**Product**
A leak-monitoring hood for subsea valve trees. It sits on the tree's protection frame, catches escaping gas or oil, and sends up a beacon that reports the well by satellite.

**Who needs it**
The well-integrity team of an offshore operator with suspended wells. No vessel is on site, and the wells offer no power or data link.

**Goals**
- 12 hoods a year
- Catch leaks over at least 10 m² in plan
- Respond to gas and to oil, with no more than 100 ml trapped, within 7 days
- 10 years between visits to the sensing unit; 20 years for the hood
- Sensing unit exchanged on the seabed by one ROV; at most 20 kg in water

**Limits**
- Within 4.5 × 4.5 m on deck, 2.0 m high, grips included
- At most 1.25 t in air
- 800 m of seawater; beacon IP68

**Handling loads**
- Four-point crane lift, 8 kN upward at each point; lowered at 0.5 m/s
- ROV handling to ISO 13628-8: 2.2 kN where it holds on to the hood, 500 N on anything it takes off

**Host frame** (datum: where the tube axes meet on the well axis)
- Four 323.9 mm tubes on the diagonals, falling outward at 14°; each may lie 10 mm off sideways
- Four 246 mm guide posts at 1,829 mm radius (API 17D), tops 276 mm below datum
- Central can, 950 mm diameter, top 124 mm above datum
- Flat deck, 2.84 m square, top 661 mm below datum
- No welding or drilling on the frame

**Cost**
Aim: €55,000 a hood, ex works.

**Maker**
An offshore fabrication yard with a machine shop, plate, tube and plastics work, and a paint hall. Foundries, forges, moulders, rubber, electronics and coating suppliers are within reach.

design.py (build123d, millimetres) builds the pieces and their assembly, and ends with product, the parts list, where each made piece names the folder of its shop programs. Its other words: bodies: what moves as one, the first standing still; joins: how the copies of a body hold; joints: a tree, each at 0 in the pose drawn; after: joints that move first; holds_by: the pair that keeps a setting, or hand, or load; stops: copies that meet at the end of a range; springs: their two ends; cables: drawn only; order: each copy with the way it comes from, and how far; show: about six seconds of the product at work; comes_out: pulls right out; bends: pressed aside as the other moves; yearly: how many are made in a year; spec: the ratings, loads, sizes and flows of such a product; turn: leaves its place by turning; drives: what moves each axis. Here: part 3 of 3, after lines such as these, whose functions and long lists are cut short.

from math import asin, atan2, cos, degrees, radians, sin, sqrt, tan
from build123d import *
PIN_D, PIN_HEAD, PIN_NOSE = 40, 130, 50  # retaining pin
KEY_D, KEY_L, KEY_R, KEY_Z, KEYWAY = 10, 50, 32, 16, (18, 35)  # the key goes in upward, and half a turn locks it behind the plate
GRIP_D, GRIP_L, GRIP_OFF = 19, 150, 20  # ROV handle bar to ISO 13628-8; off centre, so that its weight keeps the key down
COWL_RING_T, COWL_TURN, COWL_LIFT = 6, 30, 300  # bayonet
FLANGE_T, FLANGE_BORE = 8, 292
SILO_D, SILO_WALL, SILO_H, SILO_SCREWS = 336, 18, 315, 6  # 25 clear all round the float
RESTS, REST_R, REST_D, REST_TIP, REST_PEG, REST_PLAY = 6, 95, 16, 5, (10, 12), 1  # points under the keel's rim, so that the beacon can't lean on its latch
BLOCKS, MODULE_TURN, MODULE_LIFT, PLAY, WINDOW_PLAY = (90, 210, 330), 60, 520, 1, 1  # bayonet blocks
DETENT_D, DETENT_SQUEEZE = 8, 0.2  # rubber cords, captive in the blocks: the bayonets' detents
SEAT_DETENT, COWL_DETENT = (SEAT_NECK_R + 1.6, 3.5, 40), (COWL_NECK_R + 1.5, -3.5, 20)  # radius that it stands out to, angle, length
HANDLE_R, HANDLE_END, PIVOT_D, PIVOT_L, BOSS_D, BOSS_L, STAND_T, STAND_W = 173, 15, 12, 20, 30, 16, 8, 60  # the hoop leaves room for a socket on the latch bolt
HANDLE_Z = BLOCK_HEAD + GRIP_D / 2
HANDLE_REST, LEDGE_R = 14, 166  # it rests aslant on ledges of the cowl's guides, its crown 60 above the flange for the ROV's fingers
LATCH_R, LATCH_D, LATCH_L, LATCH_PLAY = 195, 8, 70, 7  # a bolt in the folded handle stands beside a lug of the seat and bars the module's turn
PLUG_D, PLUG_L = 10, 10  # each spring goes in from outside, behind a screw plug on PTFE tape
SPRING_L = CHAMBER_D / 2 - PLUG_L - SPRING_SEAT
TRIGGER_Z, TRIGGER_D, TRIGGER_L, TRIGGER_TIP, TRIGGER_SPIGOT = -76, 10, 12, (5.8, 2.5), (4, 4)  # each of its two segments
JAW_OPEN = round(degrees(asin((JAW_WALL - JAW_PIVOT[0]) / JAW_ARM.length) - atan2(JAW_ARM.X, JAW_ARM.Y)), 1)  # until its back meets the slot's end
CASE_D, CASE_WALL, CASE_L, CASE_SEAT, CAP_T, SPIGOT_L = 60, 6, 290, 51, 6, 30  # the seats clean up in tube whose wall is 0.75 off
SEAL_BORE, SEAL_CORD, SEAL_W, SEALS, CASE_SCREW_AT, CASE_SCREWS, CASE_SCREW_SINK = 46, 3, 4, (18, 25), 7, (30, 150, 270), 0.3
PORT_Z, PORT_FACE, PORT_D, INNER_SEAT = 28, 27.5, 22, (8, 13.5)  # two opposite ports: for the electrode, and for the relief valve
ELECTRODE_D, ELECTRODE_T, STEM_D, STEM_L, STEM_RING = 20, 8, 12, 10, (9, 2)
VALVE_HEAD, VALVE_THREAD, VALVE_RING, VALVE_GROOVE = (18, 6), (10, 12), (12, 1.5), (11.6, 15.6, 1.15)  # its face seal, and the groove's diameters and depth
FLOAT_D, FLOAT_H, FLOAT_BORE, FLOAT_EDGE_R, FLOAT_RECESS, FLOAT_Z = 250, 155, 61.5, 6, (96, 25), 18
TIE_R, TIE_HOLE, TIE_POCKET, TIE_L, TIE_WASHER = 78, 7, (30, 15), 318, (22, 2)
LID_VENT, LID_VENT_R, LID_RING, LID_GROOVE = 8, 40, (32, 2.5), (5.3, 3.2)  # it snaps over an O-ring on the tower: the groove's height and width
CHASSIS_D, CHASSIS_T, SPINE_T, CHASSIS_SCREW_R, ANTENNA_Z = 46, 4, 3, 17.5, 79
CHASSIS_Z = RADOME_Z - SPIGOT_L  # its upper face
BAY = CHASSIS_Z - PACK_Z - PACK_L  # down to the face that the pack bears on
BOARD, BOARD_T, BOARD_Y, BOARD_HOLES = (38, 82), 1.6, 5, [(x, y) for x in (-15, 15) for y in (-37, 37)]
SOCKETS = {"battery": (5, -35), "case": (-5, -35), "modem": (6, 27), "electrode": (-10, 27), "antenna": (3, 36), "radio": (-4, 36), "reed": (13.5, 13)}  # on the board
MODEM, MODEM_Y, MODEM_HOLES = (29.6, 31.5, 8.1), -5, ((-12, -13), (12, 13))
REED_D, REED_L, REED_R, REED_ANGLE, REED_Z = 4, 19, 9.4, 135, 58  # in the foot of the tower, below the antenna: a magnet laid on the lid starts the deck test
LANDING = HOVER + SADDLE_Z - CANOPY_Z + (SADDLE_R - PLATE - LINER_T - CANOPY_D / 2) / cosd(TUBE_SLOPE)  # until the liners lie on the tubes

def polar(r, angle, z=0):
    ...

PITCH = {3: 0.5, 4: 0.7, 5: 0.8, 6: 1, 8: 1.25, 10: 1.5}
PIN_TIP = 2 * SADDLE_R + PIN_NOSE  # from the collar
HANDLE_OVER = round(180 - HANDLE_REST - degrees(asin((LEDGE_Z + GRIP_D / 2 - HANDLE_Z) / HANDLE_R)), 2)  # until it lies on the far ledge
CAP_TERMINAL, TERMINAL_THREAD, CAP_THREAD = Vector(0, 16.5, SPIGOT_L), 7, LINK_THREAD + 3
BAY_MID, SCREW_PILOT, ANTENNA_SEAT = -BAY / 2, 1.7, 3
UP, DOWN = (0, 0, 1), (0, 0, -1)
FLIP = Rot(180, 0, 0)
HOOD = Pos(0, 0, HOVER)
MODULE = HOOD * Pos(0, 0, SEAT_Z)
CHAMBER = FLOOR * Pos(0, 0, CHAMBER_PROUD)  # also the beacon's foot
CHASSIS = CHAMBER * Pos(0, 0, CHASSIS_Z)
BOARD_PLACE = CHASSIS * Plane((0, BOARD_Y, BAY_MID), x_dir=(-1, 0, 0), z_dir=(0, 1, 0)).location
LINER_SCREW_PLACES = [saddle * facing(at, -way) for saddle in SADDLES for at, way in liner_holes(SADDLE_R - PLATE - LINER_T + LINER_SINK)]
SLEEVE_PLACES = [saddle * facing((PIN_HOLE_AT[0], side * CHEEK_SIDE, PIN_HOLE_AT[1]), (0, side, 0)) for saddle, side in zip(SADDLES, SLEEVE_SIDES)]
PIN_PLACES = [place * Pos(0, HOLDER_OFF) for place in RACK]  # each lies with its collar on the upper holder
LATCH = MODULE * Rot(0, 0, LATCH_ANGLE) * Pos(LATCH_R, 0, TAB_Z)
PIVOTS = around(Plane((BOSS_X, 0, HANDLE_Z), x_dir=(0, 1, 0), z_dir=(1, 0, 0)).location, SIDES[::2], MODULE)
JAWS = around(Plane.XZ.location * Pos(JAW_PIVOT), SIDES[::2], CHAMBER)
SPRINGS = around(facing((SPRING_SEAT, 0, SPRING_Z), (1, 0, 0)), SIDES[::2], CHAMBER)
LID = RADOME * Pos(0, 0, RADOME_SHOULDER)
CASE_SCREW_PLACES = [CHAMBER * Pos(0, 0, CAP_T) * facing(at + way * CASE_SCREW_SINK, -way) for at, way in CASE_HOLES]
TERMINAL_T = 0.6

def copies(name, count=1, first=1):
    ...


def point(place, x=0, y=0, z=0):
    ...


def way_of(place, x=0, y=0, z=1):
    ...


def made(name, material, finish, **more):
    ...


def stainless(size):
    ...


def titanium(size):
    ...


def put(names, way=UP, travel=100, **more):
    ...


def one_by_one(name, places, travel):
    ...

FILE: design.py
def lead(d, finish, start, way, socket, height, pole=0):
    """A lead in the beacon: points about the chassis, and the socket that its plug stands in."""
    points = [point(CHASSIS, *p) for p in (start, *way)] + [point(BOARD_PLACE * Pos(SOCKETS[socket]), pole, 0, BOARD_T + height)]
    ways = [Vector(b) - Vector(a) for a, b in zip([points[0], *points], [*points[1:], points[-1]])]
    return {"d": d, "finish": finish, "through": [["beacon", p, [round(v, 3) for v in w.normalized()]] for p, w in zip(points, ways)]}


def thread(male, d, start, end):
    return {"male": male, "d": d, "pitch": PITCH[d], "from": list(start), "to": list(end)}


STEEL, STAINLESS, TITANIUM, ACETAL = "structural steel S355", "stainless steel 316", "titanium grade 2", "acetal (POM)"
ORANGE, ANTIFOULING = "#e04400 paint", "#8a4a3c paint"
HOST = {"bought": "customer's subsea tree in its protection frame", "prop": True, "material": STEEL}
ANODES = "flush-mount Al-Zn-In anode 10.5 kg with steel strap"
AXIS = [0, 0, 1]
FOUR = range(1, 5)

HOOD_COPIES = [
    *[copy for name in ("Saddle", "Roof panel", "Side plate", "Corner plate", "Lifting eye", "Eye rib", "Upper rail", "Lower rail", "Saddle liner", "Pin sleeve") for copy in copies(name, 4)],
    *[copy for name in ("Roof rib", "Pin holder", "Anode", "Anode strap", "Drain pipe") for copy in copies(name, 8)],
    "Top plate-1", "Throat-1", *copies("Funnel half", 2), *copies("Liner screw", 12),
    *copies("Seat gasket", 3), *copies("Seat segment", 3), *copies("Seat screw", 9)]
MODULE_COPIES = [
    "Module flange-1", "Silo-1", "Silo floor-1", "Reaction chamber-1", "Mouth ring-1", "Link seal-1",
    *[copy for name in ("Bayonet block", "Seat detent", "Cowl detent", "Cowl guide", "Guide rib") for copy in copies(name, 3)],
    *[copy for name in ("Pivot stand", "Pivot boss", "Pivot screw", "Jaw pin", "Jaw spring", "Spring plug") for copy in copies(name, 2)],
    *[copy for name in ("Block washer", "Block screw", "Silo screw", "Floor washer", "Floor screw") for copy in copies(name, 6)],
    *copies("Chamber screw", 4), *copies("Mouth screw", 4), *copies("Keel rest", RESTS)]
BEACON_COPIES = [
    *[f"{name}-1" for name in ("Restraint link", "End cap", "Case", "Radome", "Electrode", "Electrode O-ring", "Electrode terminal", "Electrode screw", "Relief valve", "Case terminal",
                               "Terminal screw", "Chassis", "Antenna", "Beacon board", "Modem", "Battery pack", "Pack pad", "Float peg", "Keel plate", "Lid O-ring", "Valve O-ring",
                               "Reed switch")],
    *copies("Case O-ring", 4), *copies("Case screw", 6), *copies("Chassis screw", 2), *copies("Board screw", 4), *copies("Modem screw", 2),
    *copies("Float ring", 2), *copies("Float collar", 2), *[copy for name in ("Tie rod", "Jam nut", "Tie washer", "Tie nut") for copy in copies(name, 3)]]
TRIGGER_OUT, BEACON_RISE, LID_LIFT, PIN_TURN, HANDLE_UP = 60, 1200, 200, 180, 90 - HANDLE_REST
CAP_FACE = CAP_T + SPIGOT_L + TERMINAL_T - CHASSIS_Z
SERVICE_LOOP = [tuple(polar(21.5, angle, CAP_FACE + 1 + angle / 180)) for angle in range(135, 435, 30)]  # lets the end cap lie 100 outside the case, its lead on
RELEASED = {"trigger": TRIGGER_OUT, "right jaw": JAW_OPEN, "left jaw": JAW_OPEN}

product = {
    "name": "WellSentinel tree hood",
    "yearly": 12,
    "pieces": {
        "Conductor": {**HOST, "finish": "#9a9a9a paint", "grams": 800000},
        "Protection frame": {**HOST, "finish": "#cfcfcf paint", "grams": 9000000},
        "Valve tree": {**HOST, "finish": "#8e8e8e paint", "grams": 12000000},
        "Canopy": {**HOST, "finish": "#b8b8b8 paint", "grams": 2500000},
        **{key: value for name in ("Roof panel", "Side plate", "Corner plate", "Funnel half", "Throat", "Top plate", "Lifting eye", "Eye rib", "Upper rail", "Lower rail", "Roof rib", "Pin holder",
                                     "Drain pipe", "Pin sleeve")
           for key, value in made(name, STEEL, ORANGE).items()},
        **made("Saddle", STEEL, ORANGE),
        **made("Saddle liner", "HDPE", "black plastic"),
        **made("Retaining pin", STAINLESS, "stainless steel"),
        **made("Pin collar", STAINLESS, "stainless steel"),
        **made("Pin grip", STAINLESS, "stainless steel"),
        **made("Seat gasket", ACETAL, "black plastic"),
        **made("Seat segment", STAINLESS, "stainless steel"),  # in three, to go in through the aperture after painting
        **made("Module flange", STAINLESS, ANTIFOULING),
        **made("Pivot stand", STAINLESS, ANTIFOULING),
        **made("Pivot boss", STAINLESS, ANTIFOULING),
        **made("Cowl guide", STAINLESS, ANTIFOULING),
        **made("Handle", STAINLESS, "stainless steel"),
        **made("Latch tab", STAINLESS, "stainless steel"),
        **made("Bayonet block", ACETAL, "white plastic"),
        **made("Silo", "PVC", ANTIFOULING),  # rigid PVC, which holds the paint
        **made("Silo floor", "PVC", ANTIFOULING),
        **made("Guide rib", "PVC", ANTIFOULING),
        **made("Keel rest", "PVC", ANTIFOULING),
        **made("Reaction chamber", ACETAL, "white plastic"),
        **made("Mouth ring", ACETAL, "white plastic"),
        **made("Jaw", TITANIUM, "titanium"),
        **made("Jaw pin", TITANIUM, "titanium"),
        **made("Jaw spring", "stainless steel 304", "stainless steel"),
        **made("Gas trigger", "acrylic", "yellow plastic"),
        **made("Oil trigger", "PS", "blue plastic"),
        **made("Oil wick", "felt", "white"),  # oil-sorbent polypropylene felt
        **made("Cowl ring", STAINLESS, ORANGE),
        **made("Cowl", STAINLESS, ORANGE),
        **made("Cowl lug", STAINLESS, ORANGE),
        **made("Cowl grip", STAINLESS, ORANGE),
        **made("Lid", "PVC", ANTIFOULING),
        **made("Float ring", "foam", ANTIFOULING),  # rigid syntactic foam of 385 kg/m3, for 1000 m: 42 N of net uplift
        **made("Float collar", "PP", "white plastic"),
        **made("Float peg", "acrylic", "white plastic"),
        **made("Keel plate", STAINLESS, "stainless steel"),
        **made("Restraint link", TITANIUM, "titanium"),
        **made("End cap", TITANIUM, "titanium"),
        **made("Case", TITANIUM, "titanium"),
        **made("Electrode", TITANIUM, "titanium"),
        **made("Radome", "PPS-GF40", "black plastic"),
        **made("Chassis", "PA12", "grey plastic"),
        **made("Beacon board", "FR4", "green"),
        **made("Pack pad", "foam", "black rubber"),  # silicone sponge
        "Anode": {"bought": ANODES, "material": "aluminium", "finish": "aluminium", "grams": 10500},
        "Anode strap": {"bought": ANODES, "material": "mild steel S235", "finish": ORANGE, "grams": 1170},
        "Battery pack": {"bought": "primary lithium thionyl chloride battery pack 7.2 V 13 Ah, 2 x D, each with a hybrid-layer capacitor HLC-1530 for 3 A pulses, with protection fuse and plug",
                         "finish": "white plastic", "material": "plastic", "grams": 232},
        "Reed switch": {"bought": f"reed switch {REED_D} x {REED_L}, normally open, closes at 2 mT, with two leads and plug", "finish": "black plastic", "material": "plastic", "grams": 2},
        "Modem": {"bought": "Iridium 9603N short-burst modem 5 V 0.8 W, with interface lead", "finish": "nickel", "material": "steel", "grams": 12},
        "Antenna": {"bought": "Iridium and GNSS helical antenna with U.FL lead", "finish": "black plastic", "material": "plastic", "grams": 11},
        "Relief valve": {**titanium("pressure relief valve M10 with vacuum test port and face seal, titanium, opens at 0.7 bar"), "grams": 10,
                         "threads": [thread(True, VALVE_THREAD[0], (0, 0, 0), (0, 0, -VALVE_THREAD[1]))]},
        "Pivot screw": {**titanium("shoulder screw ISO 7379 12 x 20 M10, titanium"), "threads": [thread(True, 10, (0, 0, 0), (0, 0, -BOSS_L))]},
        **{name: {"bought": f"rubber cord {DETENT_D} x {length}, 70 Shore", "material": "rubber NBR", "finish": "black rubber"}
           for name, (_, _, length) in (("Seat detent", SEAT_DETENT), ("Cowl detent", COWL_DETENT))},
        "Link seal": {"bought": "springless lip seal G 16x22x3, FKM", "material": "rubber FKM", "finish": "black rubber"},
        "Electrode terminal": {"bought": "ring terminal M3", "material": "copper", "finish": "tin"},
        "Case terminal": {"bought": "ring terminal M3", "material": "copper", "finish": "tin"},
        "Tie washer": titanium("large washer DIN 440 6.6 x 22 x 2, titanium"),
        "Liner screw": {**stainless("ISO10642 M5x30"), "finish": ORANGE},
        "Seat screw": {**stainless("ISO10642 M8x25"), "finish": ORANGE},
        "Silo screw": titanium("ISO10642 M6x25"),  # no anode reaches the module, so all its screws are titanium
        "Mouth screw": titanium("ISO10642 M4x16"),
        "Case screw": titanium("ISO10642 M3x10"),
        "Block screw": titanium("ISO4762 M8x30"),
        "Floor screw": titanium("ISO4762 M6x30"),
        "Chamber screw": titanium("ISO4762 M6x25"),
        "Electrode screw": stainless("ISO4762 M3x10"),
        "Chassis screw": stainless("ISO4762 M3x10"),
        "Terminal screw": stainless("ISO4762 M3x6"),
        "Spring plug": titanium(f"ISO4026 M{PLUG_D}x{PLUG_L}"),
        "Latch bolt": titanium(f"ISO4017 M{LATCH_D}x{LATCH_L}"),
        "Pin key": stainless(f"ISO2338 {KEY_D}x{KEY_L}"),
        "Board screw": stainless("TAPPING 2.2x6.5"),
        "Modem screw": stainless("TAPPING 2.2x13"),
        "Block washer": titanium("ISO7089 M8"),
        "Floor washer": titanium("ISO7089 M6"),
        "Tie nut": titanium("ISO7040 M6"),
        "Jam nut": titanium("ISO4032 M6"),
        "Tie rod": titanium(f"ROD M6x{TIE_L}"),

        "Lid O-ring": {"bought": f"ORING {LID_RING[0]}x{LID_RING[1]}", "material": "rubber NBR"},
        "Case O-ring": {"bought": f"ORING {SEAL_BORE}x{SEAL_CORD}", "material": "rubber NBR"},
        "Electrode O-ring": {"bought": f"ORING {STEM_RING[0]}x{STEM_RING[1]}", "material": "rubber NBR"},
        "Valve O-ring": {"bought": f"ORING {VALVE_RING[0]}x{VALVE_RING[1]}", "material": "rubber NBR"},
    },
    "bodies": {
        "seabed": ["Conductor-1", "Protection frame-1", "Valve tree-1", "Canopy-1"],
        "hood": HOOD_COPIES,
        **{f"pin {k}": [f"{name}-{k}" for name in ("Retaining pin", "Pin collar", "Pin grip", "Pin key")] for k in FOUR},
        "module": MODULE_COPIES,
        "cowl": ["Cowl ring-1", "Cowl-1", *copies("Cowl lug", 2), "Cowl grip-1"],
        "handle": ["Handle-1", "Latch tab-1", "Latch bolt-1"],
        "trigger": ["Gas trigger-1", "Oil trigger-1", "Oil wick-1"],
        "right jaw": ["Jaw-1"],
        "left jaw": ["Jaw-2"],
        "beacon": BEACON_COPIES,
        "lid": ["Lid-1"],
    },
    "joins": [  # the hood's welds are continuous MIG seams, gas-tight; the stainless ones are TIG. Threads in metal take a threadlocker
        *[[f"Roof panel-{k}", f"Saddle-{(k + step) % 4 + 1}", "weld"] for k in FOUR for step in (1, 2)],
        *[[f"Side plate-{k}", f"Corner plate-{(k - step) % 4 + 1}", "weld"] for k in FOUR for step in (1, 2)],
        *[[f"Corner plate-{k}", f"Roof panel-{(k - step) % 4 + 1}", "weld"] for k in FOUR for step in (1, 0)],
        *[[f"Corner plate-{k}", f"Saddle-{(k + 2) % 4 + 1}", "weld"] for k in FOUR],
        *[[f"{plate}-{k}", other, "weld"] for k in FOUR for plate in ("Side plate", "Corner plate") for other in ("Top plate-1", f"Funnel half-{(k + 1) // 2}")],
        *[[f"{name}-{k}", f"Roof panel-{(k - 1) % 4 + 1}", "weld"] for name, count in
          (("Side plate", 4), ("Lifting eye", 4), ("Eye rib", 4), ("Upper rail", 4), ("Lower rail", 4), ("Anode strap", 4), ("Roof rib", 8)) for k in range(1, count + 1)],
        *[[holder, "Side plate-3", "weld"] for holder in copies("Pin holder", 8)],
        *[[f"Anode strap-{k + 4}", f"Side plate-{k}", "weld"] for k in FOUR],
        *[[f"Drain pipe-{k}", f"Funnel half-{(k + 3) // 4}", "weld"] for k in range(1, 9)],
        *[[f"{a}-{k}", f"{b}-{k}", "weld"] for k in FOUR for a, b in
          (("Lifting eye", "Side plate"), ("Eye rib", "Side plate"), ("Upper rail", "Side plate"), ("Upper rail", "Lifting eye"), ("Pin sleeve", "Saddle"),
           ("Pin collar", "Retaining pin"), ("Pin grip", "Retaining pin"))],
        *[[f"Pin key-{k}", f"Retaining pin-{k}", "press"] for k in FOUR],
        *[[f"Roof rib-{k}", f"Lower rail-{(k - 1) % 4 + 1}", "weld"] for k in range(1, 9)],
        ["Funnel half-1", "Funnel half-2", "weld"], ["Throat-1", "Funnel half-1", "weld"], ["Throat-1", "Funnel half-2", "weld"],
        *[[f"Pivot stand-{k}", other, "weld"] for k in (1, 2) for other in ("Module flange-1", f"Pivot boss-{k}")],
        *[[fin, "Module flange-1", "weld"] for fin in copies("Cowl guide", 3)],
        ["Latch tab-1", "Handle-1", "weld"], ["Cowl-1", "Cowl ring-1", "weld"],
        *[[lug, other, "weld"] for lug in copies("Cowl lug", 2) for other in ("Cowl-1", "Cowl grip-1")],
        *[[rib, "Silo-1", "weld"] for rib in copies("Guide rib", 3)],  # with hot gas
        *[[rest, "Silo floor-1", "glue"] for rest in copies("Keel rest", RESTS)],  # with solvent cement
        *[[pin, "Reaction chamber-1", "press"] for pin in copies("Jaw pin", 2)],  # 0.05 tight, and knurled
        ["Gas trigger-1", "Oil trigger-1", "glue"], ["Oil wick-1", "Oil trigger-1", "press"],
        *[[f"{name}-{k}", f"Bayonet block-{k}", "press"] for name in ("Seat detent", "Cowl detent") for k in (1, 2, 3)],
        ["Link seal-1", "Reaction chamber-1", "press"],
        ["Antenna-1", "Chassis-1", "glue"], ["Reed switch-1", "Chassis-1", "glue"], ["Float peg-1", "Float ring-1", "glue"],
    ],
    "joints": [
        {"name": "landing", "type": "slide", "on": "seabed", "moves": "hood", "at": point(HOOD), "axis": AXIS, "range": [-LANDING, 0], "comes_out": True, "holds_by": "hand"},
        *[{"name": f"pin {k}", "type": "turn-slide", "on": "hood", "moves": f"pin {k}", "at": point(place), "axis": way_of(place, z=-1),
           "range": {"turn": [0, PIN_TURN], "slide": [0, PIN_TIP]}, "after": {f"pin {k}.turn": PIN_TURN}, "comes_out": True, "holds_by": "hand"}
          for k, place in enumerate(PIN_PLACES, 1)],
        {"name": "module", "type": "turn-slide", "on": "hood", "moves": "module", "at": point(MODULE), "axis": AXIS, "range": {"turn": [0, MODULE_TURN], "slide": [0, MODULE_LIFT]},
         "after": {"cowl.turn": COWL_TURN, "cowl.slide": COWL_LIFT, "handle": HANDLE_UP, "module.turn": MODULE_TURN}, "comes_out": True, "holds_by": "hand"},
        {"name": "cowl", "type": "turn-slide", "on": "module", "moves": "cowl", "at": point(MODULE, z=FLANGE_T), "axis": AXIS,
         "range": {"turn": [0, COWL_TURN], "slide": [0, COWL_LIFT]}, "after": {"cowl.turn": COWL_TURN}, "comes_out": True, "holds_by": "hand"},
        {"name": "handle", "type": "hinge", "on": "module", "moves": "handle", "at": point(MODULE, z=HANDLE_Z), "axis": [1, 0, 0], "range": [0, HANDLE_OVER],
         "after": {"cowl.turn": COWL_TURN, "cowl.slide": COWL_LIFT}, "holds_by": "hand"},
        # The trigger is set from below. Gas or oil eats it and it crumbles from between the jaws
        {"name": "trigger", "type": "slide", "on": "module", "moves": "trigger", "at": point(CHAMBER, z=TRIGGER_Z), "axis": list(DOWN), "range": [0, TRIGGER_OUT],
         "comes_out": True, "holds_by": ["Gas trigger-1", "Jaw-1"]},
        *[{"name": name, "type": "hinge", "on": "module", "moves": name, "at": point(place), "axis": way_of(place, z=-1), "range": [0, JAW_OPEN], "after": {"trigger": TRIGGER_OUT}}
          for name, place in zip(("right jaw", "left jaw"), JAWS)],
        {"name": "beacon", "type": "slide", "on": "module", "moves": "beacon", "at": point(CHAMBER), "axis": AXIS, "range": [0, BEACON_RISE], "after": RELEASED,
         "comes_out": True, "holds_by": "load"},
        {"name": "lid", "type": "slide", "on": "beacon", "moves": "lid", "at": point(LID), "axis": AXIS, "range": [0, LID_LIFT], "comes_out": True, "holds_by": ["Lid O-ring-1", "Lid-1"]},
    ],
    "stops": [
        {"joint": "landing", "at": -LANDING, "between": ["Saddle liner-1", "Canopy-1"]},
        {"joint": "right jaw", "at": JAW_OPEN, "between": ["Jaw-1", "Reaction chamber-1"]},
        {"joint": "left jaw", "at": JAW_OPEN, "between": ["Jaw-2", "Reaction chamber-1"]},
        {"joint": "handle", "at": 0, "between": ["Handle-1", "Cowl guide-1"]},
        {"joint": "handle", "at": HANDLE_OVER, "between": ["Handle-1", "Cowl guide-3"]},
    ],
    "bends": [*[[f"Seat detent-{k}", f"Seat segment-{k}"] for k in (1, 2, 3)], *[[cord, "Cowl ring-1"] for cord in copies("Cowl detent", 3)], ["Link seal-1", "Restraint link-1"]],
    "drives": [],  # nothing is powered: crane, ROV, spring and buoyancy move it
    "springs": [{"copy": f"Jaw spring-{k}", "from": [jaw, point(place)], "to": ["module", point(place, z=SPRING_L)]} for k, jaw, place in zip((1, 2), ("right jaw", "left jaw"), SPRINGS)],
    # Detection and release draw no current. The beacon alone has a supply, and wakes when its electrode leaves the water or the waves rock it:
    #   +BATT 7.2 V, 13 Ah pack, 1.5 A fuse: pack's two leads to J1. Its capacitors give the bursts, however cold and passivated the cells: 6 V are left at the converter, which needs 5.3
    #   +3V3, 12 uA asleep, from +BATT: controller, accelerometer, reed switch for the deck test (its two leads to J7), surfacing sense (electrode's lead to J4, case's lead to J3)
    #   +3V3_GNSS, 30 mA, switched: position receiver, which shares the antenna through a switch and a limiter (antenna's lead to J5)
    #   +5V, 0.16 A mean and 1.3 A in 8 ms bursts, switched, from +BATT: modem (interface lead to J2, coaxial lead to J6)
    "cables": [
        *[lead(1.3, f"{colour} plastic", (x, 15.5, -BAY), [(x, 17, 7 - BAY), (x - 3, 17, 14 - BAY)], "battery", 6, pole) for colour, x, pole in (("red", -1, 0), ("black", -3, 2))],
        lead(1.2, "black plastic", (-3, CAP_TERMINAL.Y + 1, CAP_FACE),
             [*SERVICE_LOOP, (3, 21, CAP_FACE + 9), (1.5, 21, CAP_FACE + 20), (1.5, 21, -BAY - 20), (1.5, 20, 2 - BAY), (4, 16, 14 - BAY)], "case", 4),
        lead(1.2, "yellow plastic", (INNER_SEAT[1] - 1.2, 0, SPIGOT_L + PORT_Z - 2.8),
             [(10.8, 0, SPIGOT_L + PORT_Z - 6), (10.6, 0.5, SPIGOT_L), (10.6, 2.5, -1), (10.6, 6, -7), (10.3, 13, -14)], "electrode", 4),
        *[lead(0.8, "white plastic", tuple(polar(REED_R, REED_ANGLE + 4 * side, REED_Z)),
               [tuple(polar(REED_R, REED_ANGLE + 4 * side, -2)), (-9 - 0.6 * side, 10, -7), (-13.5 - 0.6 * side, 15, -16), (-13.5 - 0.6 * side, 15, -32)], "reed", 4, 0.6 * side) for side in (-1, 1)],
        lead(2.5, "grey plastic", (-3.5, MODEM_Y - 4, BAY_MID + MODEM[1] / 2), [(-3.5, -7, -14), (-3.5, 0, -7), (-4, 7, -7), (-5.5, 14, -15)], "modem", 4),
        lead(1.1, "black plastic", (4, MODEM_Y - 6, BAY_MID + MODEM[1] / 2), [(4, -7, -14), (4, 0, -7), (4, 8, -7.5)], "radio", 2),
        lead(1.1, "black plastic", (0, 0, ANTENNA_Z), [(0, 0.5, 0), (-0.5, 4, -6), (-1.5, 8.5, -8.5)], "antenna", 2),
    ],
    "spec": {
        "grams": 1070000,
        "volts": 7.2,
        "ip": 68,
        "loads": [
            *[{"on": f"Lifting eye-{k}", "newtons": 8000, "way": list(UP)} for k in FOUR],  # through the splash zone: twice the hood's weight and 5 kN of water, which drains in 5 s
            {"on": "Lower rail-1", "newtons": 2200, "way": list(DOWN)},  # an ROV's grab, to ISO 13628-8
            {"on": "Upper rail-1", "newtons": 2200, "way": [0, -1, 0]},
            {"on": "Cowl grip-1", "newtons": 500, "way": list(UP)},  # an ROV's pull at the cowl, eight times its weight in water
            {"on": "Float ring-1", "newtons": 42, "way": list(UP)},
        ],
    },
    "order": [
        {"put": ["Conductor-1", "Protection frame-1", "Valve tree-1", "Canopy-1"]},
        {"group": "funnel", "steps": [{"put": ["Funnel half-1"]}, put("Funnel half-2"), put("Throat-1"), put(copies("Drain pipe", 8), DOWN)]},
        {"group": "peak", "steps": [
            {"put": copies("Side plate", 4)}, put(copies("Corner plate", 4), UP, 1200), *[put([f"Anode-{k}", f"Anode strap-{k}"], DOWN, 1000) for k in range(5, 9)],
            put("Top plate-1"), put("@funnel", DOWN, 800)]},
        *[{"group": f"pin {k}", "steps": [
            {"put": [f"Retaining pin-{k}"]}, put(f"Pin collar-{k}", way_of(place, z=-1), PIN_HEAD + 10), put(f"Pin grip-{k}", way_of(place, 0, -1, 0), GRIP_L),
            put(f"Pin key-{k}", way_of(place, 0, -1, 0), KEY_L)]} for k, place in enumerate(PIN_PLACES, 1)],
        {"group": "core", "steps": [
            {"put": ["Chassis-1"]}, put("Antenna-1", UP, 10), put("Reed switch-1", [round(v, 4) for v in polar(1, REED_ANGLE)], 10),
            put("Beacon board-1", (0, 1, 0), 30), put(copies("Board screw", 4), (0, 1, 0), 30),
            put("Modem-1", (0, -1, 0), 30), put(copies("Modem screw", 2), (0, -1, 0), 30)]},
        {"group": "electrode", "steps": [{"put": ["Electrode-1"]}, put("Electrode O-ring-1", (-1, 0, 0), 15)]},
        {"group": "valve", "steps": [{"put": ["Relief valve-1"]}, put("Valve O-ring-1", (1, 0, 0), 15)]},
        {"group": "end cap", "steps": [
            {"put": ["End cap-1"]}, put(copies("Case O-ring", 2), UP, 30), put("Case terminal-1", UP, 10), put("Terminal screw-1", UP, 15), put("Pack pad-1", UP, 10),
            put("Restraint link-1", DOWN, 20)]},
        {"group": "keel", "steps": [{"put": ["Keel plate-1"]}, put(copies("Tie rod", 3), UP, 20), put(copies("Jam nut", 3), UP, TIE_L)]},
        # The case's lead is plugged in before the case goes on; its terminal then hangs out of the case's mouth, where it is screwed to the end cap
        {"group": "beacon", "steps": [
            {"put": ["Radome-1"]}, put(copies("Case O-ring", 2, 3), DOWN, 30), put("Lid O-ring-1", UP, 50), put("@electrode", (1, 0, 0), 20),
            {"put": ["Electrode terminal-1"], "path": [[-10, 0, 0], [0, 0, -70]]}, put("Electrode screw-1", (-1, 0, 0), 60), put("@valve", (-1, 0, 0), 20),
            put("@core", DOWN, 130), put(copies("Chassis screw", 2), DOWN, 250), put("Battery pack-1", DOWN, 160), put("Case-1", DOWN, 300), put("@end cap", DOWN, 50),
            *one_by_one("Case screw", CASE_SCREW_PLACES, 20), put("Float ring-1", DOWN, 380),
            *[put(f"Float collar-{k}", (side, 0, 0), FLOAT_D / 2 + 10, aside={"Float ring-1": [0, 0, 6]}) for k, side in ((1, 1), (2, -1))],
            put("Float ring-2", DOWN, 220), put("@keel", DOWN, TIE_L + 50), put(copies("Tie washer", 3), UP, 20), put(copies("Tie nut", 3), UP, 20),
            put("Float peg-1", UP, 30), put("Lid-1", UP, 60)]},
        {"group": "trigger", "steps": [{"put": ["Oil trigger-1"]}, put("Oil wick-1", (-1, 0, 0), 15), put("Gas trigger-1", (1, 0, 0), 10)]},
        {"group": "chamber", "steps": [{"put": ["Reaction chamber-1"]}, put("Link seal-1", UP, 10)]},
        {"group": "silo", "steps": [{"put": ["Silo-1"]}, put(copies("Guide rib", 3), UP, SILO_H)]},
        {"group": "floor", "steps": [{"put": ["Silo floor-1"]}, put(copies("Keel rest", RESTS), UP, 20)]},
        {"group": "handle", "steps": [{"put": ["Handle-1"]}, put("Latch tab-1", way_of(LATCH, 1, 0, 0), 20)]},
        {"group": "cowl", "steps": [{"put": ["Cowl ring-1"]}, put("Cowl-1", UP, 20), put(copies("Cowl lug", 2), (0, 1, 0), 100), put("Cowl grip-1", (1, 0, 0), GRIP_L)]},
        *[{"group": f"block {k}", "steps": [{"put": [f"Bayonet block-{k}"]}, put([f"Seat detent-{k}", f"Cowl detent-{k}"], UP, 45)]} for k in (1, 2, 3)],
        {"group": "module", "steps": [
            {"put": ["Module flange-1"]}, put(copies("Pivot stand", 2), UP, 20), put(copies("Pivot boss", 2), UP, 30), put(copies("Cowl guide", 3), UP, 20),
            *[put(f"@block {k}", DOWN, 40) for k in (1, 2, 3)], put(copies("Block washer", 6), UP, 30), put(copies("Block screw", 6), UP, 50),
            put("@silo", DOWN, 60), put(copies("Silo screw", 6), UP, 70), put("@handle", UP, 90), *one_by_one("Pivot screw", [place * FLIP for place in PIVOTS], 50),
            put("@floor", DOWN, 30), put(copies("Floor washer", 6), DOWN, 10), put(copies("Floor screw", 6), DOWN, 40),
            put("@chamber", DOWN, 40), put(copies("Chamber screw", 4), DOWN, 110), put("@beacon", UP, 420),
            *[step for k, place in enumerate(JAWS, 1) for step in (  # each jaw is held by its tail and pinned before a spring presses on it
                put(f"Jaw-{k}", DOWN, 100, turn={"at": point(place), "axis": way_of(place, z=-1), "angle": JAW_OPEN - 1}), put(f"Jaw pin-{k}", (0, 1, 0), 85))],
            *one_by_one("Jaw spring", SPRINGS, 30), *one_by_one("Spring plug", SPRINGS, 20),
            put("Mouth ring-1", DOWN, 30), put(copies("Mouth screw", 4), DOWN, 30), put("@trigger", DOWN, TRIGGER_OUT)]},
        {"group": "hood", "steps": [
            {"put": copies("Saddle", 4)}, put(copies("Roof panel", 4), UP, 800), put("@peak", UP, 600), put(copies("Lifting eye", 4), UP, 1200), put(copies("Upper rail", 4), UP, 1300),
            put(copies("Eye rib", 4), DOWN, 1000), put(copies("Roof rib", 8), DOWN, 600), put(copies("Pin holder", 8), UP, 400), put(copies("Lower rail", 4), DOWN, 300),
            *one_by_one("Pin sleeve", SLEEVE_PLACES, 50), *[put([f"Anode-{k}", f"Anode strap-{k}"], DOWN, 500) for k in FOUR],
            put(copies("Saddle liner", 4), DOWN, 800), *one_by_one("Liner screw", LINER_SCREW_PLACES, 50),
            *[put(f"@pin {k}", way_of(place, z=-1), PIN_TIP + 10, turn={"at": point(place), "axis": way_of(place), "angle": PIN_TURN}) for k, place in enumerate(PIN_PLACES, 1)],
            *[{"put": [f"{name}-{k}"], "path": [[round(v, 1) for v in polar(-70, angle)], [0, 0, 100]]} for name in ("Seat gasket", "Seat segment") for k, angle in enumerate(BLOCKS, 1)],
            put(copies("Seat screw", 9), UP, 40),
            put("@module", UP, MODULE_LIFT, turn={"at": point(MODULE), "axis": AXIS, "angle": MODULE_TURN}), put("Latch bolt-1", UP, LATCH_L + 10),
            put("@cowl", UP, 100, turn={"at": point(MODULE), "axis": AXIS, "angle": COWL_TURN})]},
        put("@hood", UP, 100),
    ],
    "show": [
        {"move": {"landing": -LANDING}, "seconds": 1.5},
        {"move": {"trigger": TRIGGER_OUT}, "seconds": 0.4},
        {"move": {"right jaw": JAW_OPEN, "left jaw": JAW_OPEN}, "seconds": 0.2},
        {"move": {"beacon": BEACON_RISE}, "seconds": 1.4},
        {"move": {"cowl.turn": COWL_TURN}, "seconds": 0.3},
        {"move": {"cowl.slide": COWL_LIFT}, "seconds": 0.5},
        {"move": {"handle": HANDLE_UP}, "seconds": 0.4},
        {"move": {"module.turn": MODULE_TURN}, "seconds": 0.4},
        {"move": {"module.slide": MODULE_LIFT}, "seconds": 1},
    ],
}
